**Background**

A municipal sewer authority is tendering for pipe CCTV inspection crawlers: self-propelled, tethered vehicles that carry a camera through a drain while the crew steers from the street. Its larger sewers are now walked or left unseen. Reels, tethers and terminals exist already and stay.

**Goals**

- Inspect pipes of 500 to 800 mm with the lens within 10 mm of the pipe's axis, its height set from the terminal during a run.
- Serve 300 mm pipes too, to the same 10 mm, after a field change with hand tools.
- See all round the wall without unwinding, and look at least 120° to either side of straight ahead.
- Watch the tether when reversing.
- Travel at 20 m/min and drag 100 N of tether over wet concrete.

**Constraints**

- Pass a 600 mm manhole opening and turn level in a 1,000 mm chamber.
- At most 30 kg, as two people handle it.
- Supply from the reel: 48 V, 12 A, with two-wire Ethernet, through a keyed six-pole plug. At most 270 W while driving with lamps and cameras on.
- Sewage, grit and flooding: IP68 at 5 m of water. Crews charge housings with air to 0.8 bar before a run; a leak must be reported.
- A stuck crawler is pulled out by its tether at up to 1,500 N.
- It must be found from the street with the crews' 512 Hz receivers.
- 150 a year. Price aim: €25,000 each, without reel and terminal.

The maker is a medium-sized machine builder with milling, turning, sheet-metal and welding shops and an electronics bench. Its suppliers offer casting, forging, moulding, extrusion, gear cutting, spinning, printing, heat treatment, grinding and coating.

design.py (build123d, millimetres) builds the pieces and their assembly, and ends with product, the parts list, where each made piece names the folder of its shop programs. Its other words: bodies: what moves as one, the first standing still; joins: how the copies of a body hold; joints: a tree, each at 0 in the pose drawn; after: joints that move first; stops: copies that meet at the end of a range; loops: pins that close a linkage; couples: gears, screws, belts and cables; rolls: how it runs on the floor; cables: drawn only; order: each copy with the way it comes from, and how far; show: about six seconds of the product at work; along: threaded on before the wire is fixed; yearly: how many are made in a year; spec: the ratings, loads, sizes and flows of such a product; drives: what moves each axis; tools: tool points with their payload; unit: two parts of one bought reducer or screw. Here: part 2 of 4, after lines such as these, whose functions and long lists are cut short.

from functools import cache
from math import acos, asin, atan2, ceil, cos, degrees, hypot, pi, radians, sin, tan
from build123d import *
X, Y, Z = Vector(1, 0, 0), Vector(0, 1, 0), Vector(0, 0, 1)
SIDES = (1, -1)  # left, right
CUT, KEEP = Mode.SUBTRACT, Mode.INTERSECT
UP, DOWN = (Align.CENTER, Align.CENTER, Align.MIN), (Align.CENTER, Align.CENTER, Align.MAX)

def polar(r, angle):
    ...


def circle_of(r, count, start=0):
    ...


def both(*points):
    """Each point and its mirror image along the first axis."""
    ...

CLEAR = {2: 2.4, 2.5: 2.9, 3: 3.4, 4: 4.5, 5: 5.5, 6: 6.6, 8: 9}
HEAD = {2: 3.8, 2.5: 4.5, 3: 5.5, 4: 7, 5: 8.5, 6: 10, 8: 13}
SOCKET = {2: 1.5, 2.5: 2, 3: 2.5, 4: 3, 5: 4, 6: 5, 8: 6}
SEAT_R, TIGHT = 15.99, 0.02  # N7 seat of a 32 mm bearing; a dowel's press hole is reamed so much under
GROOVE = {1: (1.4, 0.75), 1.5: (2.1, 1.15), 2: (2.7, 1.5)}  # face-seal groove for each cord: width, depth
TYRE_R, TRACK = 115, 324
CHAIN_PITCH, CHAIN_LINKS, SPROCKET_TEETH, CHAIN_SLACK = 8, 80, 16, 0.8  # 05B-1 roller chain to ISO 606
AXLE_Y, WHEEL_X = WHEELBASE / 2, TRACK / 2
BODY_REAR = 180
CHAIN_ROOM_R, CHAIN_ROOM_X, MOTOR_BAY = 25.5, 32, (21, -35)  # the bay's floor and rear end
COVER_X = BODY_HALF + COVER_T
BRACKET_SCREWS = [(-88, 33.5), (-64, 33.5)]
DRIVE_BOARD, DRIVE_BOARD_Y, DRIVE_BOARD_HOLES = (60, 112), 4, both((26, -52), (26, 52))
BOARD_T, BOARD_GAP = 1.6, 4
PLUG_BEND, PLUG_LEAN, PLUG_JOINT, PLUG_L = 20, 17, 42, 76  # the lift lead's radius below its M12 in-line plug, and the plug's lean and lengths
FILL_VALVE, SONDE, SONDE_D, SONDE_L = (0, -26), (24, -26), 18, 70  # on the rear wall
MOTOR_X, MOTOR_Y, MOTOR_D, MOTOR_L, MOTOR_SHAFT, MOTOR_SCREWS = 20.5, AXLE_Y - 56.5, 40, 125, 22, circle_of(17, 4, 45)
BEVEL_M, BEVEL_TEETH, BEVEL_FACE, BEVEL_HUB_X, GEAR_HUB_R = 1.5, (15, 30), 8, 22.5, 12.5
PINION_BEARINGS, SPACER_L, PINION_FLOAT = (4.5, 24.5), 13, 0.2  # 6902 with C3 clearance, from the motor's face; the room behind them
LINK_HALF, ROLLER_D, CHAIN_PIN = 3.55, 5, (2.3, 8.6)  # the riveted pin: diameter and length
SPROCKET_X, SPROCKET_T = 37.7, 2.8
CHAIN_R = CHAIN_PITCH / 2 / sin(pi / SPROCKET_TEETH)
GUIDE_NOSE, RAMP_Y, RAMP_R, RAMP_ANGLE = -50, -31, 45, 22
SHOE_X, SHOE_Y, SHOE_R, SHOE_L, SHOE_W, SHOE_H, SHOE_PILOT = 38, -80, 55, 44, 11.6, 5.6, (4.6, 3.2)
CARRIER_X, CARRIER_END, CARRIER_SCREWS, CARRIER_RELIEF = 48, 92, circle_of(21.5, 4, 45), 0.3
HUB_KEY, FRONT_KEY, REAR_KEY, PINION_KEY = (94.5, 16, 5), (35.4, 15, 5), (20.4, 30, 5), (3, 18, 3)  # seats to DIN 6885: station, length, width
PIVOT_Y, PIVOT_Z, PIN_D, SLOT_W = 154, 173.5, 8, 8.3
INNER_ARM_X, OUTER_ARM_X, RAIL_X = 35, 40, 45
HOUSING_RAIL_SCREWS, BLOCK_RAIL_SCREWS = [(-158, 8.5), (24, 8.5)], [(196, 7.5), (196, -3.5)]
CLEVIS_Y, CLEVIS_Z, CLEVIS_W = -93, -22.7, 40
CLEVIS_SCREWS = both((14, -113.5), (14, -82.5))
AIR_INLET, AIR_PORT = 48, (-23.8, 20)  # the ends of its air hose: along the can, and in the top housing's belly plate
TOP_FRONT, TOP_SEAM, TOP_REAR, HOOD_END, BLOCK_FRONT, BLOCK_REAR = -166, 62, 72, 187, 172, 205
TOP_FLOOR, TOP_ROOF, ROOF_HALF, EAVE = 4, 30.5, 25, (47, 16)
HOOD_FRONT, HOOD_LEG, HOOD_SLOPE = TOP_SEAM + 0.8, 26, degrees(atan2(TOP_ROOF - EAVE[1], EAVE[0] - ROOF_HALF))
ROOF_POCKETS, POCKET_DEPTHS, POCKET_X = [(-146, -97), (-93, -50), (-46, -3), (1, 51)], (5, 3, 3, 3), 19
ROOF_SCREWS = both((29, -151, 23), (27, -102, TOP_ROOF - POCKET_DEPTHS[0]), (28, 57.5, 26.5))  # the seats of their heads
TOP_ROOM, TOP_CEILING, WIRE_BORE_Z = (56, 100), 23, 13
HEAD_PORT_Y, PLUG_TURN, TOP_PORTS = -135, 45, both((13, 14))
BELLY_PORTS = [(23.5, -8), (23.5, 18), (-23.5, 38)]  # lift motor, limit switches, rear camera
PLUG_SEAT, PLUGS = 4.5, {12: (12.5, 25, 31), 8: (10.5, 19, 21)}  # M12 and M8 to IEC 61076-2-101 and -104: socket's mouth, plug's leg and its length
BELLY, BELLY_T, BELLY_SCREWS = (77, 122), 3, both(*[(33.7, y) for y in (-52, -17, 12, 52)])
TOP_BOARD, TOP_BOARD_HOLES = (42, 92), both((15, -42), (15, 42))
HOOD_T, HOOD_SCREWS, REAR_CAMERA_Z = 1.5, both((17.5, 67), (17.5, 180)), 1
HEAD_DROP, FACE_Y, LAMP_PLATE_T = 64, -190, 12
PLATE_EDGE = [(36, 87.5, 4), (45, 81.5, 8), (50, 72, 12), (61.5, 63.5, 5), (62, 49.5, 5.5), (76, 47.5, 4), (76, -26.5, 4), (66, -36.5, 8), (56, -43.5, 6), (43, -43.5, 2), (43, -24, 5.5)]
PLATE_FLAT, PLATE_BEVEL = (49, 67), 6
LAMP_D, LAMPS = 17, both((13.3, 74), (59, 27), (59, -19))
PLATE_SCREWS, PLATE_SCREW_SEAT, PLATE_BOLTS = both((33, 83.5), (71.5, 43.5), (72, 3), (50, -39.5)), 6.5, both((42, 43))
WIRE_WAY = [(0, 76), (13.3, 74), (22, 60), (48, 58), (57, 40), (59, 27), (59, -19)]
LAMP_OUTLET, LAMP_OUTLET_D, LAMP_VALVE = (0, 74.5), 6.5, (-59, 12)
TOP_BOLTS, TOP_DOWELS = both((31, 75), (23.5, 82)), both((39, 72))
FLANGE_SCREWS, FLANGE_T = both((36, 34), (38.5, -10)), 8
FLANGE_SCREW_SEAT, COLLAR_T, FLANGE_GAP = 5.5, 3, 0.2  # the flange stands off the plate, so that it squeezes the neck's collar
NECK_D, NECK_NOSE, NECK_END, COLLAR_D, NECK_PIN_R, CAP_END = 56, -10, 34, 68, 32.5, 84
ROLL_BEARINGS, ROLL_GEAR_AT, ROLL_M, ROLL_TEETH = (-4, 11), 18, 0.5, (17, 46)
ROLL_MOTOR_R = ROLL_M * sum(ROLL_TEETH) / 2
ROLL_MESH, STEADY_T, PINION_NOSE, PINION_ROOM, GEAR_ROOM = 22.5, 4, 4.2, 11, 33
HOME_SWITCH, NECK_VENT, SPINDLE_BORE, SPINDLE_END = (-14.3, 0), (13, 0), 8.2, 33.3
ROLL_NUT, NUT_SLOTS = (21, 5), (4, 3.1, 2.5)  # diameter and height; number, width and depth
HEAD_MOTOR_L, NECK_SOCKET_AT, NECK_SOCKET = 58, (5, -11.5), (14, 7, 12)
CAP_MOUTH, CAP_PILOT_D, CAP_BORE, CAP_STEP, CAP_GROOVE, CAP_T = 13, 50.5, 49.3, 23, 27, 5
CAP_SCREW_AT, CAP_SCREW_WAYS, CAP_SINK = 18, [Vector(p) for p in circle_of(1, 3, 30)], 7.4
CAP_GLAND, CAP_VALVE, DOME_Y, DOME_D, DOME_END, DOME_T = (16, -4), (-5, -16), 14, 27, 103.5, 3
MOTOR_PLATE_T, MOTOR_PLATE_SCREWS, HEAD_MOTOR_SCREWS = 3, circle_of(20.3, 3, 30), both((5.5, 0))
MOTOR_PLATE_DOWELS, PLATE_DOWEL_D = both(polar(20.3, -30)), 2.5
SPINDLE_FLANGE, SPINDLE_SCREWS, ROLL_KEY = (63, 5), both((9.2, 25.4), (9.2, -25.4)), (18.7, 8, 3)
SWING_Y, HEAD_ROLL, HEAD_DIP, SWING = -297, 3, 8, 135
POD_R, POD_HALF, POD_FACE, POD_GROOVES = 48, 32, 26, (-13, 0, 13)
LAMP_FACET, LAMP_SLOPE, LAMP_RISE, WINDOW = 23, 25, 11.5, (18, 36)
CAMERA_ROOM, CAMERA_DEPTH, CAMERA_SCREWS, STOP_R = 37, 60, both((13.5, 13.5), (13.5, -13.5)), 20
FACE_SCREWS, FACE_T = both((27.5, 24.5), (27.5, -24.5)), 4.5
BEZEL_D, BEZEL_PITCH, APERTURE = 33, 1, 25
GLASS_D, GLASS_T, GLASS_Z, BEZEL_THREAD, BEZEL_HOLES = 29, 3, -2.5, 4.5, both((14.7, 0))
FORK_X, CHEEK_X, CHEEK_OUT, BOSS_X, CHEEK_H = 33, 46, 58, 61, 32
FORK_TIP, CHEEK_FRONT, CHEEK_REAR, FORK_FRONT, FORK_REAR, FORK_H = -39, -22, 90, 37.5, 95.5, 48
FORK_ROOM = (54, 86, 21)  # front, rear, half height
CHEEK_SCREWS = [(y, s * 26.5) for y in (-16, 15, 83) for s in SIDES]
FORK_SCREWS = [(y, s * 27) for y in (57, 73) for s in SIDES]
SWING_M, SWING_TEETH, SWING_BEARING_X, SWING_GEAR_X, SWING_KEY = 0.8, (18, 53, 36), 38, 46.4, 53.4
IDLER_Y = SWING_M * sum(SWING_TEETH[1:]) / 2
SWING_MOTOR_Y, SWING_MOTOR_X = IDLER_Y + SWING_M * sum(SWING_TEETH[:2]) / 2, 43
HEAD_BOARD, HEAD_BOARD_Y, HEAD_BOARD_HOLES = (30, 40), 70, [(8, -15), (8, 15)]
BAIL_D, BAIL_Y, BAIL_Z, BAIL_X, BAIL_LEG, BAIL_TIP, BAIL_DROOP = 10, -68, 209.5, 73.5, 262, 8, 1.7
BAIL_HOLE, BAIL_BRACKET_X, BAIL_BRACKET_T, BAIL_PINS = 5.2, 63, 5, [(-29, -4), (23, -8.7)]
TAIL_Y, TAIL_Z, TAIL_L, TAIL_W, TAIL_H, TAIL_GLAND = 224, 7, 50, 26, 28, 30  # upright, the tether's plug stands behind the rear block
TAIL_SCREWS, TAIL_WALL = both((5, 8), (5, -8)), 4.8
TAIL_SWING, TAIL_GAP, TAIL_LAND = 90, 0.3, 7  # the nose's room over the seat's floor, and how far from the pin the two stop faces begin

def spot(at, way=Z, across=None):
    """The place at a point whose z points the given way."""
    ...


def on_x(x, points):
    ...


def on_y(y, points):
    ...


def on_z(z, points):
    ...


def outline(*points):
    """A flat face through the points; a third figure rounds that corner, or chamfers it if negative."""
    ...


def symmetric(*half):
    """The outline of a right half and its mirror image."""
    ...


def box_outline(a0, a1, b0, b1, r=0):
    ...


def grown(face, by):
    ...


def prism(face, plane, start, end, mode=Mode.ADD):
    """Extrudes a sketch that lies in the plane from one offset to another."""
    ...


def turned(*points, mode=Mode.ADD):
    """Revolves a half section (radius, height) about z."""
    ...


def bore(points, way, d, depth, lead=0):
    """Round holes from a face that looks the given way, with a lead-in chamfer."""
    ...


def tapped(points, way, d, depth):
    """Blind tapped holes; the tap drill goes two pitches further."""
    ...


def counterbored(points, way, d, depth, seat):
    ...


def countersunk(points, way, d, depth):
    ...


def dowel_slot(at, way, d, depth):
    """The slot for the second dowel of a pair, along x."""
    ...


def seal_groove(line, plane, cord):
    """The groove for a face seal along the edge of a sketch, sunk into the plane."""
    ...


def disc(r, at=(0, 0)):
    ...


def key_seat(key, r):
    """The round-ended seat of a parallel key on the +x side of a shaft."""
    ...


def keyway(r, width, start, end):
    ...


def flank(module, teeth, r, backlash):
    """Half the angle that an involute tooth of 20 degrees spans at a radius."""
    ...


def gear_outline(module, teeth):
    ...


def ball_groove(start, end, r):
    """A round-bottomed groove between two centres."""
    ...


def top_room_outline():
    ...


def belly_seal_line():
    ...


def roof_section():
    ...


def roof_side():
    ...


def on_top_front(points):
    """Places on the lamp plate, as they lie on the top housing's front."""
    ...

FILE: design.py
def make_top_housing():
    with BuildPart() as housing:
        prism(roof_section(), Plane.XZ, -TOP_SEAM, -TOP_FRONT)
        prism(roof_side(), Plane.YZ, -50, 50, KEEP)
        tongue = symmetric((25.5, TOP_SEAM - 1), (25.5, TOP_SEAM), (22, TOP_SEAM, 3.2), (22, TOP_REAR, 2))  # under the hood
        prism(tongue, Plane.XY, TOP_FLOOR, TOP_ROOF - HOOD_T)
        for s in SIDES:
            for (front, rear), depth in zip(ROOF_POCKETS, POCKET_DEPTHS):
                prism(box_outline(*sorted((s * POCKET_X, s * RAIL_X)), front, rear, 3.2), Plane.XY, TOP_ROOF - depth, TOP_ROOF, CUT)
            prism(box_outline(*sorted((s * 39, s * 55)), -153, -4, 3.2), Plane.XY, TOP_FLOOR, 11, CUT)  # the arm's end runs here
            tapped(on_x(s * RAIL_X, HOUSING_RAIL_SCREWS), s * X, 3, 7)
        prism(top_room_outline(), Plane.XY, TOP_FLOOR, TOP_CEILING, CUT)
        seal_groove(belly_seal_line(), Plane((0, 0, TOP_FLOOR), z_dir=-Z), 1.5)
        tapped(on_z(TOP_FLOOR, BELLY_SCREWS), -Z, 3, 6)
        tapped(on_z(TOP_FLOOR, CLEVIS_SCREWS), -Z, 4, 9.5)
        tapped(on_z(TOP_CEILING, TOP_BOARD_HOLES), -Z, 2.5, 5.2)
        bore([(0, TOP_FRONT, WIRE_BORE_Z)], -Y, 10, 118)
        bore([(0, HEAD_PORT_Y, TOP_FLOOR)], -Z, 12, 10)  # M12x1.5 for the head's socket
        tapped(on_top_front(TOP_BOLTS), -Y, 5, 11)
        bore(on_top_front(TOP_DOWELS), -Y, 4 - TIGHT, 4.6)
        for x, y, seat in ROOF_SCREWS:  # mounts for accessories, closed by their screws
            prism(disc(3, (x, y)), Plane.XY, seat, TOP_ROOF, CUT)
        tapped(ROOF_SCREWS, Z, 3, 6.8)
        bore(on_y(TOP_REAR, TOP_PORTS), Y, 12, 25)  # M12x1.5 for the glands
        tapped(on_z(TOP_ROOF - HOOD_T, HOOD_SCREWS[:2]), Z, 3, 5.5)
    return housing.part


def make_belly_plate():
    with BuildPart() as plate:
        with BuildSketch():
            RectangleRounded(*BELLY, 4)
        extrude(amount=BELLY_T)
        bore(on_z(BELLY_T, BELLY_SCREWS), Z, CLEAR[3], BELLY_T)
        bore(on_z(BELLY_T, [*BELLY_PORTS, AIR_PORT]), Z, 8, BELLY_T)  # M8x1 for the air hose's elbow and the sockets, so that actuator and rear camera are plugged in from outside
    return plate.part


def make_rear_hood():
    hem = Vector(ROOF_HALF, TOP_ROOF) + Vector(*polar(HOOD_LEG, -HOOD_SLOPE))
    under = hem - Vector(*polar(HOOD_T, 90 - HOOD_SLOPE))
    with BuildPart() as hood:
        section = symmetric((ROOF_HALF, TOP_ROOF, 2 * HOOD_T), (hem.X, hem.Y), (under.X, under.Y), (ROOF_HALF - HOOD_T * tan(radians(HOOD_SLOPE / 2)), TOP_ROOF - HOOD_T, HOOD_T))
        prism(section, Plane.XZ, -HOOD_END, -HOOD_FRONT)
        bore(on_z(TOP_ROOF, HOOD_SCREWS), Z, CLEAR[3], HOOD_T)
    return hood.part


def rear_block_side():
    return outline((BLOCK_FRONT, -23), (BLOCK_REAR, -23, 16), (BLOCK_REAR, TOP_ROOF), (BLOCK_FRONT, TOP_ROOF))


def make_rear_block():
    with BuildPart() as block:
        prism(symmetric((30, -23, 2), (30, -9, 5.5), (RAIL_X, -9, 1), (RAIL_X, 12, 1), (23.5, 12, 5.5), (23.5, TOP_ROOF - HOOD_T, 1)), Plane.XZ, -BLOCK_REAR, -BLOCK_FRONT)
        prism(rear_block_side(), Plane.YZ, -50, 50, KEEP)
        prism(box_outline(-50, 50, 12, 40), Plane.XZ, -BLOCK_REAR, -HOOD_END, CUT)
        bore([(0, BLOCK_REAR, REAR_CAMERA_Z)], Y, 16, BLOCK_REAR - BLOCK_FRONT, lead=0.4)
        tapped(on_z(TOP_ROOF - HOOD_T, HOOD_SCREWS[2:]), Z, 3, 5.5)
        for s in SIDES:
            tapped(on_x(s * RAIL_X, BLOCK_RAIL_SCREWS), s * X, 4, 9.5)
    return block.part


# ---------------------------------------------------------------- lamp plate and neck
def plate_outline():
    return symmetric(*PLATE_EDGE, (28, -24, 5.5), (16, -36, 20))


def wire_way(half_width):
    """The channel that links the six lamps, or a line that runs round it."""
    points = [(-x, z) for x, z in reversed(WIRE_WAY[1:])] + WIRE_WAY[1:]
    face = outline(*[(*p, 8) if 0 < k < len(points) - 1 else p for k, p in enumerate(points)])
    closing = face.edges().sort_by(Axis.Y)[0]
    return Face(Wire([e for e in face.edges() if not e.is_same(closing)]).offset_2d(half_width))


def lamp_seal_line():
    return wire_way(5.7)


def plate_bevels():
    """The front plate's crown seen from above and from the side."""
    edge, top = PLATE_EDGE[5][0], PLATE_EDGE[0][1]
    return (symmetric((PLATE_FLAT[0], 0), (edge, PLATE_BEVEL), (edge, LAMP_PLATE_T)),
            outline((0, -50), (0, PLATE_FLAT[1]), (PLATE_BEVEL, top), (LAMP_PLATE_T, top), (LAMP_PLATE_T, -50)))


def make_front_plate():
    above, beside = plate_bevels()
    with BuildPart() as plate:
        prism(plate_outline(), Plane.XZ, -LAMP_PLATE_T, 0)
        prism(above, Plane.XY, -60, 100, KEEP)
        prism(beside, Plane.YZ, -80, 80, KEEP)
        bore([(0, 0, 0)], -Y, NECK_D, LAMP_PLATE_T, lead=0.5)
        bore(on_y(0, LAMPS), -Y, LAMP_D, 10)
        bore(on_y(0, LAMPS), -Y, 4, LAMP_PLATE_T)
        counterbored(on_y(0, PLATE_SCREWS), -Y, 3, LAMP_PLATE_T, PLATE_SCREW_SEAT)
        counterbored(on_y(0, PLATE_BOLTS), -Y, 4, LAMP_PLATE_T, PLATE_SCREW_SEAT)
        bore(on_y(0, FLANGE_SCREWS), -Y, CLEAR[4], LAMP_PLATE_T)
        bore([(0, 0, NECK_PIN_R)], -Y, 3 - TIGHT, 5.7)  # the pin that clocks the neck
    return plate.part


WIRE_BORE_SEAL = (disc(7.2), Plane((0, LAMP_PLATE_T, HEAD_DROP + WIRE_BORE_Z), z_dir=Y), 1)
HOUSING_SLOT = (on_y(LAMP_PLATE_T, TOP_DOWELS)[0], Y, 4, 4.6)


def make_lamp_housing():
    with BuildPart() as housing:
        prism(plate_outline(), Plane.XZ, -LAMP_PLATE_T, 0)
        bore([(0, 0, 0)], -Y, NECK_D + 0.6, LAMP_PLATE_T)
        prism(wire_way(3.5), Plane.XZ, -8, 0, CUT)
        seal_groove(lamp_seal_line(), Plane.XZ, 1.5)
        bore(on_y(0, [LAMP_OUTLET]), -Y, LAMP_OUTLET_D, LAMP_PLATE_T)  # the lamps' two-way plugs pass this
        bore(on_y(LAMP_PLATE_T, [LAMP_VALVE]), Y, 10, 7.5)  # M10x1 for the valve that fills the wire way and the top housing
        bore(on_y(LAMP_PLATE_T, [LAMP_VALVE]), Y, 9, 9.5)
        seal_groove(*WIRE_BORE_SEAL)
        tapped(on_y(0, PLATE_SCREWS), -Y, 3, 7.5)
        tapped(on_y(0, PLATE_BOLTS), -Y, 4, 7.8)
        counterbored(on_y(0, TOP_BOLTS), -Y, 5, LAMP_PLATE_T, 5.4)
        bore(on_y(LAMP_PLATE_T, TOP_DOWELS[1:]), *HOUSING_SLOT[1:])
        dowel_slot(*HOUSING_SLOT)
        counterbored(on_y(LAMP_PLATE_T, FLANGE_SCREWS), Y, 4, LAMP_PLATE_T, FLANGE_SCREW_SEAT)  # the head is freed from behind
    return housing.part


def make_head_flange():
    with BuildPart() as flange:
        prism(symmetric((44, 39, 10), (44, -18, 8), (17, -37, 24)), Plane.XZ, 0, FLANGE_T)
        bore([(0, 0, 0)], Y, NECK_D + 0.2, FLANGE_T)
        bore([(0, 0, 0)], Y, COLLAR_D + 0.4, COLLAR_T - FLANGE_GAP)  # grips the neck's collar
        bore(on_y(0, FLANGE_SCREWS), Y, 4, FLANGE_T)
    return flange.part


def round_neck(r):
    """The three cap screws' places at a radius, each with the way that it faces."""
    return [(way * r + Z * CAP_SCREW_AT, way) for way in CAP_SCREW_WAYS]


CAP_R, NECK_PILOT_R, CAP_SEAL_R = NECK_D / 2 - 0.1, CAP_PILOT_D / 2 - 0.03, CAP_BORE / 2 - GROOVE[1.5][1]


def neck_blank():
    front, rear, r, land, groove_end = ROLL_BEARINGS[0] + 7, ROLL_BEARINGS[1], NECK_D / 2 - 0.03, CAP_BORE / 2 - 0.03, CAP_GROOVE + GROOVE[1.5][0]
    with BuildPart() as neck:
        turned((SEAT_R, NECK_NOSE, -0.5), (r, NECK_NOSE, -0.5), (r, -COLLAR_T), (COLLAR_D / 2, -COLLAR_T, -0.3), (COLLAR_D / 2, 0, -0.3), (r, 0), (r, CAP_MOUTH, -0.5),
               (NECK_PILOT_R, CAP_MOUTH), (NECK_PILOT_R, CAP_STEP, -0.4), (land, CAP_STEP), (land, CAP_GROOVE), (CAP_SEAL_R, CAP_GROOVE), (CAP_SEAL_R, groove_end), (land, groove_end),
               (land, NECK_END, -0.5), (GEAR_ROOM / 2, NECK_END, -0.5), (GEAR_ROOM / 2, rear + 7), (SEAT_R, rear + 7, -0.3), (SEAT_R, rear), (14, rear), (14, front), (SEAT_R, front))  # the cap's spigot
    return neck.part


def make_head_neck():
    with BuildPart() as neck:
        add(neck_blank())
        bore([(0, ROLL_MOTOR_R, NECK_END)], Z, PINION_ROOM, NECK_END - ROLL_GEAR_AT)
        bore(on_z(NECK_END, MOTOR_PLATE_DOWELS), Z, PLATE_DOWEL_D - TIGHT, 4.1)
        tapped(on_z(NECK_END, MOTOR_PLATE_SCREWS), Z, 2.5, 6)
        for at, way in round_neck(NECK_PILOT_R):
            tapped([at], way, 3, 4.6)
        prism(box_outline(-1.55, 1.55, NECK_PIN_R - 1.55, 40, 1.549), Plane.XY, -COLLAR_T, 0, CUT)
    return neck.part


def cap_blank():
    with BuildPart() as cap:
        turned((CAP_PILOT_D / 2, CAP_MOUTH, -0.4), (CAP_R, CAP_MOUTH, -0.3), (CAP_R, DOME_END), (0, DOME_END), (0, CAP_END - CAP_T), (CAP_BORE / 2, CAP_END - CAP_T),
               (CAP_BORE / 2, CAP_STEP + 2.5), (CAP_PILOT_D / 2, CAP_STEP + 0.5))
    return cap.part


def make_neck_cap():
    """It is pushed straight on over the plugged leads, and the roll motor's tail lies in its dome. The lamp housing covers its three screws."""
    with BuildPart() as cap:
        add(cap_blank())
        prism(disc(NECK_D) - disc(DOME_D / 2, (0, DOME_Y)), Plane.XY, CAP_END, DOME_END, CUT)
        bore([(0, DOME_Y, CAP_END - CAP_T)], -Z, DOME_D - 2 * DOME_T, DOME_END - DOME_T - CAP_END + CAP_T)
        bore(on_z(CAP_END, [CAP_GLAND]), Z, 12, CAP_T)  # M12x1.5 for the gland
        bore(on_z(CAP_END, [CAP_VALVE]), Z, 10, CAP_T)  # M10x1 for the head's own fill valve
        for at, way in round_neck(CAP_R):
            bore([at], way, CLEAR[3], 3, lead=(CAP_SINK - CLEAR[3]) / 2)
    return cap.part


SPINDLE_BACK, SPINDLE_RELIEF = SWING_Y + FORK_REAR - FACE_Y, ROLL_MESH + 4.7


def spindle_blank(stock=0):
    """The pilot, the seal land and both seats keep their stock until the land is hardened."""
    (d, t), back, hole, shoulder = SPINDLE_FLANGE, SPINDLE_BACK, SPINDLE_BORE / 2, ROLL_BEARINGS[0]
    pilot, land, seat, gear_seat = (r + stock for r in (d / 2 - 0.02, 11, 10, 7.99))
    with BuildPart() as spindle:
        turned((hole, back - t, -0.5), (pilot, back - t, -0.4 - stock), (pilot, back, -0.3 - stock), (10.8, back), (10.8, back + 1.5), (land, back + 1.5), (land, shoulder, -0.4 - stock),
               (9.8, shoulder), (9.8, shoulder + 1.5), (seat, shoulder + 1.5), (seat, ROLL_GEAR_AT - 0.2, -0.5 - stock), (gear_seat, ROLL_GEAR_AT - 0.2), (gear_seat, SPINDLE_RELIEF), (6.7, SPINDLE_RELIEF),
               (6.7, SPINDLE_RELIEF + 1.8), (7.5, SPINDLE_RELIEF + 1.8), (7.5, SPINDLE_END, -0.7), (hole, SPINDLE_END, -0.3))  # M15x1 for the lock nut
    return spindle.part


def make_roll_spindle():
    with BuildPart() as spindle:
        add(spindle_blank())
        key_seat(ROLL_KEY, 8)
        countersunk(on_z(SPINDLE_BACK, SPINDLE_SCREWS), Z, 3, SPINDLE_FLANGE[1])
    return spindle.part


def make_pinion_steady():
    """The outer bearing of the roll pinion: its ring is centred by the neck's bore, and its ear is clocked by the pinion's room."""
    r, ear = GEAR_ROOM / 2, PINION_ROOM / 2
    y = (r ** 2 - ear ** 2 + ROLL_MOTOR_R ** 2) / 2 / ROLL_MOTOR_R
    with BuildPart() as steady:
        with BuildSketch():
            Circle(r - 0.02)
            with Locations((0, ROLL_MOTOR_R)):
                Circle(ear - 0.02)
            with Locations(*both(((r ** 2 - y ** 2) ** 0.5, y))):
                Circle(1.6, mode=CUT)  # clear of the neck's sharp corners
            Circle(12.4, mode=CUT)
        extrude(amount=STEADY_T)
        bore([(0, ROLL_MOTOR_R, STEADY_T)], Z, 3, STEADY_T, lead=0.3)
    return steady.part


def make_roll_spacer():
    length = ROLL_BEARINGS[1] - ROLL_BEARINGS[0] - 7
    with BuildPart() as spacer:
        turned((10.1, 0, -0.3), (11.7, 0, -0.3), (11.7, length, -0.3), (10.1, length, -0.3))
    return spacer.part


def roll_nut_blank():
    d, height = ROLL_NUT
    with BuildPart() as nut:
        turned((7.5, 0), (d / 2, 0, -0.3), (d / 2, height, -0.3), (7.5, height))  # M15x1
    return nut.part


def make_roll_nut():
    """Slimmer than the catalogue's KM2, so that the roll pinion passes it; a tube spanner takes its slots."""
    (d, height), (count, width, depth) = ROLL_NUT, NUT_SLOTS
    with BuildPart() as nut:
        add(roll_nut_blank())
        bore(on_z(height, circle_of(d / 2, count, 45)), Z, width, depth)
    return nut.part


MOTOR_PLATE_SLOT = ((*MOTOR_PLATE_DOWELS[0], 0), -Z, PLATE_DOWEL_D, MOTOR_PLATE_T)


def make_motor_plate():
    with BuildPart() as plate:
        Cylinder(24, MOTOR_PLATE_T, align=UP)
        bore([(0, 0, 0)], -Z, 12.5, MOTOR_PLATE_T)
        bore([(0, ROLL_MOTOR_R, 0)], -Z, 6.5, MOTOR_PLATE_T)
        countersunk([(x, ROLL_MOTOR_R, 0) for x, _ in HEAD_MOTOR_SCREWS], -Z, 2, MOTOR_PLATE_T)
        bore(on_z(0, MOTOR_PLATE_SCREWS), -Z, CLEAR[2.5], MOTOR_PLATE_T)
        bore(on_z(0, MOTOR_PLATE_DOWELS[1:]), *MOTOR_PLATE_SLOT[1:])
        dowel_slot(*MOTOR_PLATE_SLOT)
        bore(on_z(0, [HOME_SWITCH, NECK_VENT]), -Z, 4.1, MOTOR_PLATE_T)  # the second stays open: the air from the cap's valve goes through it to fork and pod
    return plate.part


GEARS = {  # module, teeth, face width, bore, hub diameter, hub's ends from the gear's inner face
    "Roll gear": (ROLL_M, ROLL_TEETH[1], 5, 16, 21.4, (ROLL_GEAR_AT - ROLL_MESH, 5)),
    "Roll pinion": (ROLL_M, ROLL_TEETH[0], 5, 3, 7, (0, 10.5)),
    "Swing pinion": (SWING_M, SWING_TEETH[0], 4, 3, 9, (0, 8)),
    "Idler gear": (SWING_M, SWING_TEETH[1], 4, 5.05, 10, (-0.3, 5.9)),
    "Swing gear": (SWING_M, SWING_TEETH[2], 4, 10, 18, (0, 10)),
}
SET_SCREWS = {"Roll pinion": (2, 7.5), "Swing pinion": (2, 6), "Swing gear": (3, 7)}  # size, station
PINION_SOCKET, MAGNET_AT = 8, -2.2  # depth of the roll pinion's blind bore; station of the home magnet in the roll gear's hub


def gear(name):
    module, teeth, face, hole, hub, (start, end) = GEARS[name]
    with BuildPart() as wheel:
        prism(gear_outline(module, teeth), Plane.XY, 0, face)
        prism(disc(hub / 2), Plane.XY, start, end)
        bore([(0, 0, end)], Z, hole, PINION_SOCKET if name == "Roll pinion" else end - start)
        if name in SET_SCREWS:
            bore([(hub / 2, 0, SET_SCREWS[name][1])], X, SET_SCREWS[name][0], hub / 2)
        if name == "Roll gear":
            keyway(hole / 2, ROLL_KEY[2], start, end)
            bore([(-hub / 2, 0, MAGNET_AT)], -X, 3.1, hub / 2)
        if name == "Roll pinion":
            turned((0, -PINION_NOSE), (1.485, -PINION_NOSE, -0.3), (1.485, 0), (0, 0))  # the journal that runs in the steady
    return wheel.part


def make_roll_gear():
    return gear("Roll gear")


def make_roll_pinion():
    return gear("Roll pinion")


def make_swing_pinion():
    return gear("Swing pinion")


def make_idler_gear():
    return gear("Idler gear")


def make_swing_gear():
    return gear("Swing gear")


# ---------------------------------------------------------------- camera head
def fork_room_outline():
    front, rear, half = FORK_ROOM
    return box_outline(front, rear, -half, half, 6.5)


def fork_seal_line():
    return grown(fork_room_outline(), 2.1)


def fork_base_side():
    """The fork's base seen from the side, before the pod's hollow is cut."""
    return outline((FORK_FRONT, -FORK_H, FORK_NOSE_R), (FORK_REAR, -FORK_H, -9), (FORK_REAR, FORK_H, -9), (FORK_FRONT, FORK_H, FORK_NOSE_R))


def fork_base_end():
    return symmetric((FORK_X, -FORK_H, -9), (FORK_X, FORK_H, -9))


FORK_NOSE_R, FORK_WRAP = 16, 165  # the grooves run over the crest and down round the nose
FORK_NOSE = (FORK_FRONT + FORK_NOSE_R, FORK_H - FORK_NOSE_R)


def fork_groove(x, s):
    """Centres of a ball of radius 3: the rear end, the crest and the front end."""
    (y, z), r = FORK_NOSE, FORK_NOSE_R + 1.5
    out, up = polar(r, FORK_WRAP)
    return (x, 78, s * (z + r)), (x, y, s * (z + r)), (x, y + out, s * (z + up))


SPINDLE_SEAL = (disc(9.25), Plane((0, FORK_REAR - SPINDLE_FLANGE[1], 0), z_dir=Y), 1.5)


def make_fork_base():
    with BuildPart() as base:
        prism(fork_base_side(), Plane.YZ, -FORK_X, FORK_X)
        prism(fork_base_end(), Plane.XZ, -100, 0, KEEP)
        bore([(FORK_X, 0, 0)], X, 2 * POD_R + 2, 2 * FORK_X)
        for s in SIDES:
            for x in POD_GROOVES:
                rear, crest, front = fork_groove(x, s)
                bore([rear], Y, 6, rear[1] - crest[1])
                revolve(spot(crest, Y) * disc(3), Axis((0, FORK_NOSE[0], s * FORK_NOSE[1]), s * X), FORK_WRAP - 90, mode=CUT)
                with Locations(spot(rear, X), spot(front, X)):
                    Sphere(3, mode=CUT)
            seal_groove(fork_seal_line() if s > 0 else Rot(Z=180) * fork_seal_line(), Plane((s * FORK_X, 0, 0), x_dir=s * Y, z_dir=s * X), 1.5)
            tapped(on_x(s * FORK_X, FORK_SCREWS), s * X, 3, 7.2)
        prism(fork_room_outline(), Plane.YZ, -FORK_X, FORK_X, CUT)
        d, t = SPINDLE_FLANGE
        bore([(0, FORK_REAR, 0)], Y, d, t, lead=0.3)
        bore([(0, FORK_REAR, 0)], Y, 8, 12)
        seal_groove(*SPINDLE_SEAL)
        tapped(on_y(FORK_REAR - t, SPINDLE_SCREWS), Y, 3, 6)
    return base.part


def gear_room(more=0):
    """The room of the swing gears: a belt line round the three."""
    wheels = [(0, 16.3 + more), (IDLER_Y, 23 + more), (SWING_MOTOR_Y, 11 + more)]
    leans = [degrees(acos((r0 - r1) / (y1 - y0))) for (y0, r0), (y1, r1) in zip(wheels, wheels[1:])]
    at = lambda k, a: Vector(wheels[k][0], 0) + Vector(*polar(wheels[k][1], a))
    edges = [Edge.make_three_point_arc(at(0, leans[0]), at(0, 180), at(0, -leans[0])), Edge.make_three_point_arc(at(2, -leans[1]), at(2, 0), at(2, leans[1]))]
    for s in SIDES:
        edges += [Edge.make_line(at(k, s * leans[k]), at(k + 1, s * leans[k])) for k in (0, 1)]
        edges.append(Edge.make_three_point_arc(at(1, s * leans[0]), at(1, s * sum(leans) / 2), at(1, s * leans[1])))
    return Face(Wire(edges))


def cheek_seal_line():
    return gear_room(2.1)


def cheek_section():
    """Across the fork: x outward, and the height."""
    return outline((0, -CHEEK_H), (CHEEK_X + 1, -CHEEK_H), (CHEEK_OUT, 12 - CHEEK_H, 8), (CHEEK_OUT, CHEEK_H - 12, 8), (CHEEK_X + 1, CHEEK_H), (0, CHEEK_H))


def fork_plan():
    """The fork seen from above: x outward, and the length."""
    return outline((0, FORK_TIP), (FORK_X + 4, FORK_TIP), (CHEEK_OUT, CHEEK_FRONT - 1), (CHEEK_OUT, CHEEK_REAR - 6), (CHEEK_OUT - 6, CHEEK_REAR), (0, CHEEK_REAR))


NOSE_GROOVES = [((FORK_X + 1.5, FORK_TIP - 5.2, z), (CHEEK_OUT - 4, CHEEK_FRONT - 7.3, z)) for z in (-13, 0, 13)]  # centres of a ball of radius 4


def make_fork_arm():
    with BuildPart() as arm:
        prism(outline((FORK_TIP, -CHEEK_H, -11), (FORK_REAR - 2.5, -CHEEK_H, -3), (FORK_REAR - 2.5, CHEEK_H, -3), (FORK_TIP, CHEEK_H, -11)), Plane.YZ, FORK_X, CHEEK_OUT)
        prism(box_outline(CHEEK_FRONT - 0.2, 100, -40, 40), Plane.YZ, CHEEK_X, CHEEK_OUT, CUT)
        prism(cheek_section(), Plane.XZ, -100, 50, KEEP)
        prism(outline((FORK_X + 4, FORK_TIP), (CHEEK_OUT, CHEEK_FRONT - 1), (CHEEK_OUT, FORK_TIP)), Plane.XY, -40, 40, CUT)
        for start, end in NOSE_GROOVES:
            ball_groove(start, end, 4)
        inside, outside = lambda *p: on_x(FORK_X, p), lambda *p: on_x(CHEEK_X, p)
        thick = CHEEK_X - FORK_X
        bore(inside((0, 0)), -X, 21, SWING_BEARING_X + 5 - FORK_X, lead=0.4)  # seat for the seal and the 6801 bearing
        bore(inside((0, 0)), -X, 17, thick)
        bore(inside((SWING_MOTOR_Y, 0)), -X, 16.4, SWING_MOTOR_X - FORK_X)
        bore(inside((SWING_MOTOR_Y, 0)), -X, 6.5, thick)
        bore(inside((STOP_R, 0)), -X, 3 - TIGHT, 5.7)
        tapped(inside(*[(HEAD_BOARD_Y + y, z) for y, z in HEAD_BOARD_HOLES]), -X, 2.5, 5.2)
        countersunk(outside(*[(SWING_MOTOR_Y, z) for z, _ in HEAD_MOTOR_SCREWS]), X, 2, 4)
        bore(outside((IDLER_Y, 0)), X, 5 - TIGHT, 8.5)
        counterbored(outside(*FORK_SCREWS), X, 3, thick, 3.2)
        tapped(outside(*CHEEK_SCREWS), X, 2.5, 6)
        seal_groove(cheek_seal_line(), Plane.YZ.offset(CHEEK_X), 1.5)
    return arm.part


def make_cheek_cover():
    with BuildPart() as cover:
        prism(box_outline(CHEEK_FRONT, CHEEK_REAR, -CHEEK_H, CHEEK_H, 1), Plane.YZ, CHEEK_X, CHEEK_OUT)
        prism(cheek_section(), Plane.XZ, -100, 50, KEEP)
        prism(fork_plan(), Plane.XY, -40, 40, KEEP)
        revolve(outline((CHEEK_OUT - 1, 0), (CHEEK_OUT - 1, 13), (BOSS_X, 13, -1.5), (BOSS_X, 0)), Axis.X)
        prism(gear_room(), Plane.YZ, CHEEK_X, CHEEK_X + 6.5, CUT)
        bore([(CHEEK_X, 0, 0)], -X, 22, 11)
        bore([(CHEEK_X, SWING_MOTOR_Y, 0)], -X, 12, 9.5)
        counterbored(on_x(CHEEK_OUT, CHEEK_SCREWS), X, 2.5, CHEEK_OUT - CHEEK_X, 9)
    return cover.part


def pod_blank():
    """The pod as turned: z is the swing axis, and x looks forward."""
    shoulder = SWING_BEARING_X
    side = [(POD_R, 24), (41, POD_HALF), (6, POD_HALF)]
    with BuildPart() as pod:
        turned(*side, (6, SWING_GEAR_X, -0.4), (4.99, SWING_GEAR_X), (4.99, SWING_GEAR_X + 10, -0.4), (0, SWING_GEAR_X + 10),
               (0, -shoulder - 5.5), (6, -shoulder - 5.5, -0.4), *[(p[0], -p[1], *p[2:]) for p in reversed(side)])
    return pod.part

def seal_sleeve(stock=0):
    length = SWING_BEARING_X - POD_HALF
    with BuildPart() as sleeve:
        turned((6.025, 0, -0.3), (7.5 + stock, 0), (7.5 + stock, length, -0.5 - stock), (6.025, length))
    return sleeve.part


def make_seal_sleeve():  # the hard, ground land of a swing seal, which can be renewed
    return seal_sleeve()


def lamp_facet(s):
    """The slanted face of the upper or lower head lamp; its x runs away from the lens."""
    out, back = polar(1, LAMP_SLOPE)
    return Plane((POD_FACE, s * LAMP_FACET, 0), x_dir=(-back, s * out, 0), z_dir=(out, s * back, 0))


def window_outline(less=0):
    high, wide = WINDOW[0] / 2 - less, WINDOW[1] / 2 - less
    return box_outline(LAMP_RISE - high, LAMP_RISE + high, -wide, wide, max(5.2 - less, 3.2))


def camera_room_outline():
    return box_outline(-CAMERA_ROOM / 2, CAMERA_ROOM / 2, -CAMERA_ROOM / 2, CAMERA_ROOM / 2, 6.5)


def face_seal_line():
    return grown(camera_room_outline(), 2.1)


def arc_outline(r, half_width, start, end):
    """A round-ended slot along an arc about the origin."""
    return Face(Wire([Edge.make_three_point_arc(polar(r, start), polar(r, (start + end) / 2), polar(r, end))]).offset_2d(half_width))


POD_GROOVE_R = 3
POD_FLUTES = [(POD_R + POD_GROOVE_R - 1.2, z, 76, 140) for z in POD_GROOVES] + [(47.2, s * 28, 76, 122) for s in SIDES]  # the cutter's radius and station, first and last angle: on the drum, and on its bevels


def make_camera_pod():
    r = POD_GROOVE_R
    with BuildPart() as pod:
        add(pod_blank())
        prism(box_outline(-60, 60, -POD_HALF, POD_HALF), Plane.YZ, POD_FACE, 60, CUT)
        prism(camera_room_outline(), Plane.YZ, POD_FACE - CAMERA_DEPTH, POD_FACE, CUT)
        seal_groove(face_seal_line(), Plane.YZ.offset(POD_FACE), 1.5)
        tapped(on_x(POD_FACE, FACE_SCREWS), X, 2.5, 6.5)
        for s in SIDES:
            facet = lamp_facet(s)
            prism(outline((0, -19, 3.2), (10, -19), (14, -34), (40, -34), (40, 34), (14, 34), (10, 19), (0, 19, 3.2)), facet, 0, 20, CUT)
            prism(window_outline(), facet, -2, 0, CUT)
            prism(window_outline(1.5), facet, -8, 0, CUT)
            bore([facet.from_local_coords((LAMP_RISE - 3, 0, 0))], facet.z_dir, 4, 36)
            for path, z, start, end in POD_FLUTES:
                revolve(Rot(Z=s * start) * (Plane.XZ * disc(r, (path, z))), Axis((0, 0, 0), s * Z), end - start, mode=CUT)
                with Locations(*[Pos(*polar(path, s * a), z) * Rot(Z=s * a) * Rot(X=90) for a in (start, end)]):
                    Sphere(r, mode=CUT)
        prism(arc_outline(STOP_R, 1.6, 180 - SWING + 0.2, 180 + SWING - 0.2), Plane.XY, POD_HALF - 2.5, POD_HALF, CUT)  # the stop pin runs in this
        prism(box_outline(4.5, 6, -6, 6), Plane.XY, SWING_KEY - 3, SWING_GEAR_X + 10, CUT)  # flat for the set screw
        bore([(0, 0, -SWING_BEARING_X - 5.5)], -Z, 7, 27, lead=0.5)
    return pod.part


def make_face_plate():
    with BuildPart() as plate:
        half = [(22.5, 0), (22.5, 19.5, 3.2), (33, 20.5, 1), (33, 24, 2), (29, 29, 3)]
        quarter = half[1:] + [(-p[0], *p[1:]) for p in reversed(half[1:])]
        prism(outline(*quarter, *[(p[0], -p[1], *p[2:]) for p in reversed(quarter)]), Plane.XY, 0, FACE_T)
        prism(grown(camera_room_outline(), -0.1), Plane.XY, -5, 0)
        front = [(0, 0, FACE_T)]
        bore(front, Z, APERTURE, 10)
        bore(front, Z, GLASS_D + 0.1, FACE_T - GLASS_Z)  # the water presses the glass onto this shoulder
        bore(front, Z, BEZEL_D - BEZEL_PITCH, BEZEL_THREAD + 2 * BEZEL_PITCH)  # the O-ring lies round the glass in this
        bore(front, Z, BEZEL_D, BEZEL_THREAD)  # M33x1
        counterbored(on_z(FACE_T, FACE_SCREWS), Z, 2.5, FACE_T, 2)
        tapped(on_z(-5, CAMERA_SCREWS), -Z, 2, 4.8)
    return plate.part


BEZEL_T = FACE_T - GLASS_Z - GLASS_T


def make_lens_bezel():
    with BuildPart() as bezel:
        turned((APERTURE / 2, 0), (BEZEL_D / 2, 0, -0.4), (BEZEL_D / 2, BEZEL_T, -0.4), (APERTURE / 2, BEZEL_T, -1.2))
        bore(on_z(BEZEL_T, BEZEL_HOLES), Z, 1.6, 1.5)  # for a pin spanner
    return bezel.part


# ---------------------------------------------------------------- bail and tail
def make_bail():
    with BuildPart() as bail:
        with BuildLine() as path:
            Line((BAIL_X, -BAIL_TIP), (BAIL_X, BAIL_LEG))
            ThreePointArc((BAIL_X, BAIL_LEG), (0, BAIL_LEG + BAIL_X), (-BAIL_X, BAIL_LEG))
            Line((-BAIL_X, BAIL_LEG), (-BAIL_X, -BAIL_TIP))
        with BuildSketch(Plane((BAIL_X, -BAIL_TIP, 0), z_dir=Y)):
            Circle(BAIL_D / 2)
        sweep(path=path.line)
        bore([(BAIL_X + 6, 0, 0)], X, BAIL_HOLE, 2 * BAIL_X + 12)
    return bail.part


BRACKET_HOLES = [(y - BAIL_Y, TYRE_R + z - BAIL_Z) for y, z in BRACKET_SCREWS]


def make_bail_bracket():
    """About the bail's pivot."""
    with BuildPart() as bracket:
        prism(outline((-27, -68, 3), (11, -68, 3), (11, -31, 8), (35, -17, 8), (44, 12.5, 8), (-53, 12.5, 11), (-27, -31, 10)), Plane.XY, 0, BAIL_BRACKET_T)
        bore(on_z(BAIL_BRACKET_T, BRACKET_HOLES), Z, CLEAR[4], BAIL_BRACKET_T)
        bore([(0, 0, BAIL_BRACKET_T)], Z, 5, BAIL_BRACKET_T)
        bore(on_z(BAIL_BRACKET_T, BAIL_PINS), Z, 6, BAIL_BRACKET_T)
    return bracket.part


def make_bracket_spacer():
    (front, z), (rear, _) = BRACKET_HOLES
    with BuildPart() as spacer:
        prism(box_outline(front - 6, rear + 6, z - 7, z + 5.5, 3), Plane.XY, 0, BAIL_BRACKET_X - COVER_X)
        bore(on_z(0, BRACKET_HOLES), -Z, CLEAR[4], BAIL_BRACKET_X - COVER_X)
    return spacer.part


def make_tail_seat():
    wall, half = BODY_REAR - TAIL_Y, TAIL_H / 2
    with BuildPart() as seat:
        prism(outline((wall, -half - 5), (14, -half - 5, 2), (14, half, 12), (wall, half)), Plane.YZ, -CLEVIS_W / 2, CLEVIS_W / 2)
        prism(box_outline(-TAIL_W / 2 - 0.2, TAIL_W / 2 + 0.2, wall + TAIL_WALL, 30, 3.7), Plane.XY, -half, half, CUT)
        bore([(CLEVIS_W / 2, 0, 0)], X, PIN_D, CLEVIS_W, lead=0.4)
        bore(on_y(wall + TAIL_WALL, TAIL_SCREWS), Y, CLEAR[5], TAIL_WALL)
    return seat.part


def make_tail_body():
    """Level, its underside lies on the seat's floor. Upright, its square heel lands there, and keeps the gland and its lead off the tub. The round nose between them runs clear."""
    half = TAIL_H / 2
    nose = TAIL_GAP * (half + TAIL_LAND) / TAIL_LAND - half
    with BuildPart() as tail:
        side = outline((nose, nose, half - TAIL_GAP), (TAIL_LAND, -half), (TAIL_L, -half), (TAIL_L, half), (-half, half, 1), (-half, TAIL_LAND))
        prism(side, Plane.YZ, -TAIL_W / 2, TAIL_W / 2)
        bore([(TAIL_W / 2, 0, 0)], X, PIN_D, TAIL_W, lead=0.4)
        bore([(0, TAIL_L, 0)], Y, 19, 30)
        bore([(0, TAIL_L, 0)], Y, 20, 9)  # M20x1 for the tether socket
        bore([(0, TAIL_GLAND, half)], Z, 12, half)  # M12x1.5 for the gland
    return tail.part


# ---------------------------------------------------------------- circuit boards
def board(size, corner, holes, d):
    with BuildPart() as bare:
        with BuildSketch():
            RectangleRounded(*size, corner)
            with Locations(*holes):
                Circle(d / 2, mode=CUT)
        extrude(amount=BOARD_T)
    return bare.part


def make_drive_board():
    return board(DRIVE_BOARD, 4, DRIVE_BOARD_HOLES, 3.2)


def make_top_board():
    return board(TOP_BOARD, 4, TOP_BOARD_HOLES, 2.7)


HEAD_BOARD_EYE = (SWING_MOTOR_Y - HEAD_BOARD_Y, 0)  # the pod's lead passes through the board here


def make_head_board():
    with BuildPart() as bare:
        add(board(HEAD_BOARD, 6, HEAD_BOARD_HOLES, 2.7))
        bore(on_z(BOARD_T, [HEAD_BOARD_EYE]), Z, 6.5, BOARD_T)
    return bare.part


# ---------------------------------------------------------------- standard parts and bought units
@cache
def screw(name):
    """ISO 4762 cap, ISO 7380 button, ISO 10642 countersunk, ISO 4017 hexagon and ISO 4026 set screws, by their catalogue names."""
    kind, size = name.split(" M")
    d, length = map(float, size.split("x"))
    r, tip = d / 2, [(0, -length), (d / 2, -length, -0.1 * d)]
    with BuildPart() as part:
        if kind == "ISO4762":
            top, key = d, SOCKET[d]
            turned(*tip, (r, 0), (HEAD[d] / 2, 0), (HEAD[d] / 2, top, -0.1 * d), (0, top))
        elif kind == "ISO7380":
            top, key = 0.55 * d, 0.62 * d
            turned(*tip, (r, 0), (0.95 * d, 0), (0.95 * d, 0.08 * d), (0.8 * d, 0.3 * d, 0.6 * d), (0.42 * d, top), (0, top))
        elif kind == "ISO10642":
            top, key = 0, 0.62 * d
            turned(*tip, (r, -0.62 * d), (1.12 * d, 0), (0, 0))
        elif kind == "ISO4026":
            top, key = 0, r
            turned(*tip, (r, 0), (0, 0))
        else:
            top, key = 0.7 * d, 0
            turned(*tip, (r, 0), (0, 0))
            prism(outline(*circle_of(0.924 * d, 6)), Plane.XY, 0, top)
        if key:
            prism(outline(*circle_of(key / 2 / cos(pi / 6), 6)), Plane.XY, top - 0.4 * d, top, CUT)
    return part.part


@cache
def ring(hole, outside, height, edge=0):
    """Washers, spacers, bearing rings, seals, panes and dowels."""
    corner = (-edge,) if edge else ()
    inner = corner if hole else ()
    with BuildPart() as part:
        turned((hole / 2, 0, *inner), (outside / 2, 0, *corner), (outside / 2, height, *corner), (hole / 2, height, *inner))
    return part.part


@cache
def twin_lip_seal(shaft, outside, width, grip):
    """Its two lips face opposite ways, and are drawn free: each is smaller than the shaft by the grip, a side."""
    lip, web = shaft / 2 - grip, shaft / 2 + 0.6
    with BuildPart() as part:
        turned((web, 0), (outside / 2, 0, -0.4), (outside / 2, width, -0.4), (web, width), (lip, 0.85 * width), (lip, 0.75 * width), (web, width / 2), (lip, 0.25 * width), (lip, 0.15 * width))
    return part.part


def o_ring(hole, cord):
    with BuildPart() as part:
        Torus((hole + cord) / 2, cord / 2)
    return part.part


def cord_ring(line, cord):
    """An O-ring laid along the edge of a sketch, resting on the floor of its groove below z = 0."""
    path = line.outer_wire().moved(Pos(Z=cord / 2 - GROOVE[cord][1]))
    with BuildPart() as part:
        with BuildSketch(Plane(path @ 0, z_dir=path % 0)):
            Circle(cord / 2)
        sweep(path=path)
    return part.part


@cache
def e_clip(groove, outside, t):
    with BuildPart() as part:
        add(ring(groove, outside, t))
        prism(outline((0, -0.42 * groove), (outside / 2, -0.5 * groove), (outside / 2, 0.5 * groove), (0, 0.42 * groove)), Plane.XY, 0, t, CUT)
    return part.part


def circlip():
    """DIN 471, for a 15 mm shaft."""
    with BuildPart() as part:
        add(ring(14.3, 19, 1))
        prism(box_outline(0, 12, -1, 1), Plane.XY, 0, 1, CUT)
    return part.part


def lock_nut(d):
    flats, hexagon, height = {4: (7, 3.2, 5), 5: (8, 4.7, 6.2)}[d]
    with BuildPart() as part:
        prism(outline(*circle_of(flats / 2 / cos(pi / 6), 6)), Plane.XY, 0, hexagon)
        turned((0, hexagon), (0.47 * flats, hexagon), (0.4 * flats, height), (0, height))
        bore([(0, 0, height)], Z, d, height)
    return part.part


def parallel_key(key, r, form="A"):
    """Form A has the round ends of its seat; form B is square-ended, and bears over all of its length."""
    start, length, width = key
    ends = (start, start + length, width / 2 - 0.001) if form == "A" else (start + width / 2, start + length - width / 2)
    with BuildPart() as part:
        prism(box_outline(-width / 2, width / 2, *ends), Plane.YZ, r - 0.6 * width, r + 0.4 * width)
    return part.part


GLANDS = {12: (14, 17, 6), 8: (11, 14, 3.5)}  # M12x1.5 and M8x1: across flats, height, length of thread
ELBOWS = {12: (11, 16), 8: (8, 13)}  # height and length of the leg


def gland(hole, d=12):
    """Its thread lies below z = 0."""
    flats, height, thread = GLANDS[d]
    with BuildPart() as part:
        turned((0, -thread), (d / 2, -thread, -0.5), (d / 2, 4), (flats / 2 - 0.01, 4), (flats / 2 - 0.01, height, 3), (0, height))
        for start, end in ((0, 3.5), (height - 10, height - 5)):
            prism(outline(*circle_of(flats / 2 / cos(pi / 6), 6)), Plane.XY, start, end)
        bore([(0, 0, height)], Z, hole, height + thread)
    return part.part


def elbow_gland(hole, d=12):
    """Its lead leaves along +y."""
    (flats, _, thread), (level, leg) = GLANDS[d], ELBOWS[d]
    r = flats / 2 - 0.01
    with BuildPart() as part:
        turned((0, -thread), (d / 2, -thread, -0.5), (d / 2, 0), (r, 0), (r, level + r, 3), (0, level + r))
        prism(outline(*circle_of(flats / 2 / cos(pi / 6), 6)), Plane.XY, 0, 3.5)
        prism(disc(d / 2, (0, level)), Plane.XZ, -leg, 0)
        bore([(0, leg, level)], Y, hole, leg)
        bore([(0, 0, -thread)], -Z, hole + 0.4, thread + level + hole / 2)
    return part.part


def panel_socket(d):
    """A gland's thread into the wall, and M12x1 or M8x1 for the plug's nut."""
    mouth, thread, core = PLUGS[d][0], GLANDS[d][2], 0.35 * d
    with BuildPart() as part:
        turned((0, -thread), (d / 2, -thread, -0.5), (d / 2, mouth, -0.5), (core, mouth), (core, 3.5), (0, 3.5))
        prism(outline(*circle_of(0.77 * d, 6)), Plane.XY, 0, 3.5)
        prism(box_outline(core - 0.9, core + 0.3, -0.6, 0.6), Plane.XY, 3.5, mouth - 1)  # the key
    return part.part


def angled_plug(d):
    """In the socket's coordinates: coupling nut, keyed insert and moulded body; its lead leaves along +y."""
    (mouth, level, leg), r, core, nut = PLUGS[d], d / 2, 0.35 * d - 0.1, 0.625 * d
    with BuildPart() as part:
        turned((0, PLUG_SEAT), (core, PLUG_SEAT, -0.3), (core, mouth), (r, mouth), (r, PLUG_SEAT), (nut, PLUG_SEAT, -0.5), (nut, mouth + 4, -0.4), (r + 0.5, mouth + 4), (r + 0.5, level + r, r / 2), (0, level + r))
        prism(box_outline(core - 0.9, core + 0.4, -0.7, 0.7), Plane.XY, PLUG_SEAT, mouth, CUT)
        prism(disc(r - 0.5, (0, level)), Plane.XZ, -leg, 0)
    return part.part


def inline_socket():
    """From the end of its boot: moulded body and M12x1 coupling nut."""
    with BuildPart() as part:
        turned((0, 0), (4.5, 0, -0.5), (6.5, 5), (6.5, PLUG_JOINT - 12), (7.25, PLUG_JOINT - 12, -0.5), (7.25, PLUG_JOINT, -0.5), (6, PLUG_JOINT), (6, PLUG_JOINT - 8), (0, PLUG_JOINT - 8))
    return part.part


def inline_plug():
    """In its socket's coordinates: threaded nose, grip ring, moulded body and boot."""
    with BuildPart() as part:
        turned((0, PLUG_JOINT - 8), (6, PLUG_JOINT - 8, -0.5), (6, PLUG_JOINT + 0.5), (7.25, PLUG_JOINT + 0.5, -0.5), (7.25, PLUG_JOINT + 6, -0.5), (6.5, PLUG_JOINT + 6), (6.5, PLUG_L - 5),
               (4.5, PLUG_L, -0.5), (0, PLUG_L))
    return part.part


def neck_connector(less):
    """The keyed section of the neck's plug."""
    a, b = NECK_SOCKET[0] / 2 - less, NECK_SOCKET[1] / 2 - less
    return outline((-a, -b), (a, -b), (a, b, -1.5), (-a, b))


def neck_socket():
    with BuildPart() as part:
        add(module_case(*NECK_SOCKET, corner=0.5))
        prism(neck_connector(0.9), Plane.XY, 6, NECK_SOCKET[2], CUT)
    return part.part


def neck_plug():
    with BuildPart() as part:
        prism(neck_connector(0.95), Plane.XY, 6, NECK_SOCKET[2] + 5)
    return part.part


def sonde():
    """Its coil lies along z in a plastic case, on an M10x1 stud with an O-ring."""
    with BuildPart() as part:
        turned((0, -9), (5, -9, -0.5), (5, 0), (SONDE_D / 2, 0), (SONDE_D / 2, SONDE_L, 4), (0, SONDE_L))
        for s in SIDES:
            prism(box_outline(-9, 9, *sorted((s * 8, s * 10))), Plane.XY, 2, 10, CUT)  # spanner flats
    return part.part


def tether_socket():
    with BuildPart() as part:
        turned((0, -8), (10, -8, -0.5), (10, 0), (13, 0), (13, 21, -1), (9, 21), (9, 8), (0, 8))
        with Locations(Pos(Z=8)), PolarLocations(5, 6):
            Cylinder(0.8, 8, align=UP)
        with Locations((8.5, 0, 8)):
            Box(2, 2.5, 12, align=UP)  # the key
    return part.part


def fill_valve():
    with BuildPart() as part:
        turned((0, -6), (5, -6, -0.5), (5, 0), (4, 0), (4, 8), (5, 8), (5, 18, 1.5), (0, 18))
        prism(outline(*circle_of(7.5, 6)), Plane.XY, 0, 5)
    return part.part


def gearmotor(d, length, gearhead, pilot, holes, thread, shaft):
    """The fixed part, behind z = 0: gearhead, motor and encoder cap."""
    with BuildPart() as part:
        turned((0, -length), (d / 2 - 1.5, -length, -1), (d / 2 - 1.5, -0.88 * length), (d / 2 - 0.5, -0.88 * length), (d / 2 - 0.5, -gearhead), (d / 2, -gearhead),
               (d / 2, 0, -0.3), (pilot / 2, 0), (pilot / 2, 1.5, -0.3), (0, 1.5))
        bore([(0, 0, 1.5)], Z, shaft + 0.06, 9.5)
        bore(on_z(0, holes), Z, thread, 3 * thread)
    return part.part


def motor_shaft(d, length, flat=0, key=None):
    with BuildPart() as part:
        turned((0, -7.95), (d / 2, -7.95), (d / 2, length, -0.3), (0, length))
        if key:
            add(parallel_key(key, d / 2))
        else:
            prism(box_outline(d / 2 - flat, d, -d, d), Plane.XY, 0.35 * length, length, CUT)
    return part.part


def bevel_gear(teeth, mate, web):
    """A straight bevel gear whose cone has its apex at the origin and opens along z."""
    m, cone = BEVEL_M, atan2(teeth, mate)
    r, height = m * teeth / 2, m * mate / 2
    toe = 1 - BEVEL_FACE / hypot(r, height)
    back = lambda a: (r + a * cos(cone), height - a * sin(cone))  # on the back cone, a above the pitch circle
    virtual = teeth / cos(cone)
    steps = (-1.35 * m, -0.6 * m, 0, 0.5 * m, 0.95 * m)
    half = [(back(a), (m * virtual / 2 + a) * sin(radians(flank(m, virtual, m * virtual / 2 + a, 0.25)))) for a in steps]
    heel = [Vector(p[0], w, p[1]) for p, w in half] + [Vector(p[0], -w, p[1]) for p, w in reversed(half)]
    tooth = Solid.make_loft([Wire.make_polygon([p * k for p in heel]) for k in (1, toe)], ruled=True)
    root, rim = back(-1.25 * m), back(-1.8 * m)
    with BuildPart() as part:
        turned((0, web), (root[0] * toe - 1, web), (root[0] * toe, root[1] * toe), root, rim, (0, rim[1]))
        add([tooth.rotate(Axis.Z, k * 360 / teeth) for k in range(teeth)])
    return part.part


def bevel_wheel():
    start, end = BEVEL_HUB_X - MOTOR_X, SPROCKET_X - MOTOR_X
    with BuildPart() as part:
        add(bevel_gear(*BEVEL_TEETH[::-1], 9))
        prism(disc(GEAR_HUB_R), Plane.XY, start, end)
        bore([(0, 0, end)], Z, 15, end - start, lead=0.4)
        keyway(7.5, REAR_KEY[2], start, end)
    return part.part


def bevel_pinion():
    """Cut on its own shaft, which ends in a keyed socket for the motor's."""
    face = AXLE_Y - MOTOR_Y  # the motor's, from the cone's apex
    collar, clip = face - PINION_BEARINGS[1] - 7, face - PINION_BEARINGS[0]
    end, floor, seat = clip + 2.4, face - MOTOR_SHAFT - 0.3, 15.011 / 2  # m5, for the bearings' inner rings
    with BuildPart() as part:
        add(bevel_gear(*BEVEL_TEETH, 15.9))
        turned((0, collar - 1.5), (9.4, collar - 1.5), (9.4, collar), (seat, collar), (seat, clip), (7.15, clip), (7.15, clip + 1.1), (7.5, clip + 1.1), (7.5, end, -0.3), (0, end))
        bore([(0, 0, end)], Z, 8.06, end - floor, lead=0.4)
        keyway(4, PINION_KEY[2], floor, end)
    return part.part


def sprocket():
    length, shroud, root, tip = CARRIER_X - SPROCKET_X, CHAIN_R - LINK_HALF - 0.02, CHAIN_R - ROLLER_D / 2, CHAIN_R + 2
    with BuildPart() as part:
        turned((7.5, 0), (tip, 0), (tip, SPROCKET_T), (shroud, SPROCKET_T), (shroud, 5.4), (GEAR_HUB_R, 5.4), (GEAR_HUB_R, length - 0.5), (10.2, length - 0.5), (10.2, length), (7.5, length, -0.4))
        gap = outline((root, -1.9, 1.7), (tip + 0.5, -3.7), (tip + 0.5, 3.7), (root, 1.9, 1.7))
        prism(Sketch([Rot(Z=k * 360 / SPROCKET_TEETH) * gap for k in range(SPROCKET_TEETH)]), Plane.XY, 0, SPROCKET_T, CUT)
        keyway(7.5, FRONT_KEY[2], 0, length)
    return part.part


def chain_line(more=0):
    """The chain's pitch line, or one beside it: round the rear sprocket, over the guide's ramp, under the shoe and round the front sprocket."""
    ramp, shoe = RAMP_R + LINK_HALF, SHOE_R + LINK_HALF
    wheels = [(Vector(AXLE_Y, 0), CHAIN_R), (Vector(RAMP_Y, CHAIN_R - ramp), ramp), (Vector(SHOE_Y, CHAIN_ROOM_R - SHOE_H + SHOE_R), -shoe), (Vector(-AXLE_Y, 0), CHAIN_R)]
    leans = [degrees(atan2((b - a).Y, (b - a).X) - acos((r0 - r1) / (b - a).length)) for (a, r0), (b, r1) in zip(wheels, wheels[1:] + wheels[:1])]
    at = lambda k, angle: wheels[k][0] + Vector(*polar(wheels[k][1] + more, angle))
    edges = []
    for k, (_, r) in enumerate(wheels):
        wrap = (leans[k] - leans[k - 1]) % 360 - 360 * (r < 0)
        edges += [Edge.make_three_point_arc(*[at(k, leans[k] - part * wrap) for part in (1, 0.5, 0)]), Edge.make_line(at(k, leans[k]), at((k + 1) % len(wheels), leans[k]))]
    return Wire(edges)


def chain():
    """Riveted endless, with no connecting link."""
    band, line = Face(chain_line(LINK_HALF)) - Face(chain_line(-LINK_HALF)), chain_line()
    pins = [line @ (k / CHAIN_LINKS) for k in range(CHAIN_LINKS)]
    with BuildPart() as part:
        prism(band, Plane.XY, -2.6, -0.1)
        prism(band, Plane.XY, SPROCKET_T + 0.1, SPROCKET_T + 2.6)
        with Locations(*[(p.X, p.Y, -0.1) for p in pins if hypot(abs(p.X) - AXLE_Y, p.Y) > CHAIN_R + ROLLER_D]):
            Cylinder(ROLLER_D / 2, SPROCKET_T + 0.2, align=UP)
        with Locations(*[spot((p.X, p.Y, SPROCKET_T / 2 + s * CHAIN_PIN[1] / 2), s * Z) for p in pins for s in SIDES]):
            Cylinder(CHAIN_PIN[0] / 2, 1, align=DOWN)  # the pins' ends
    return part.part
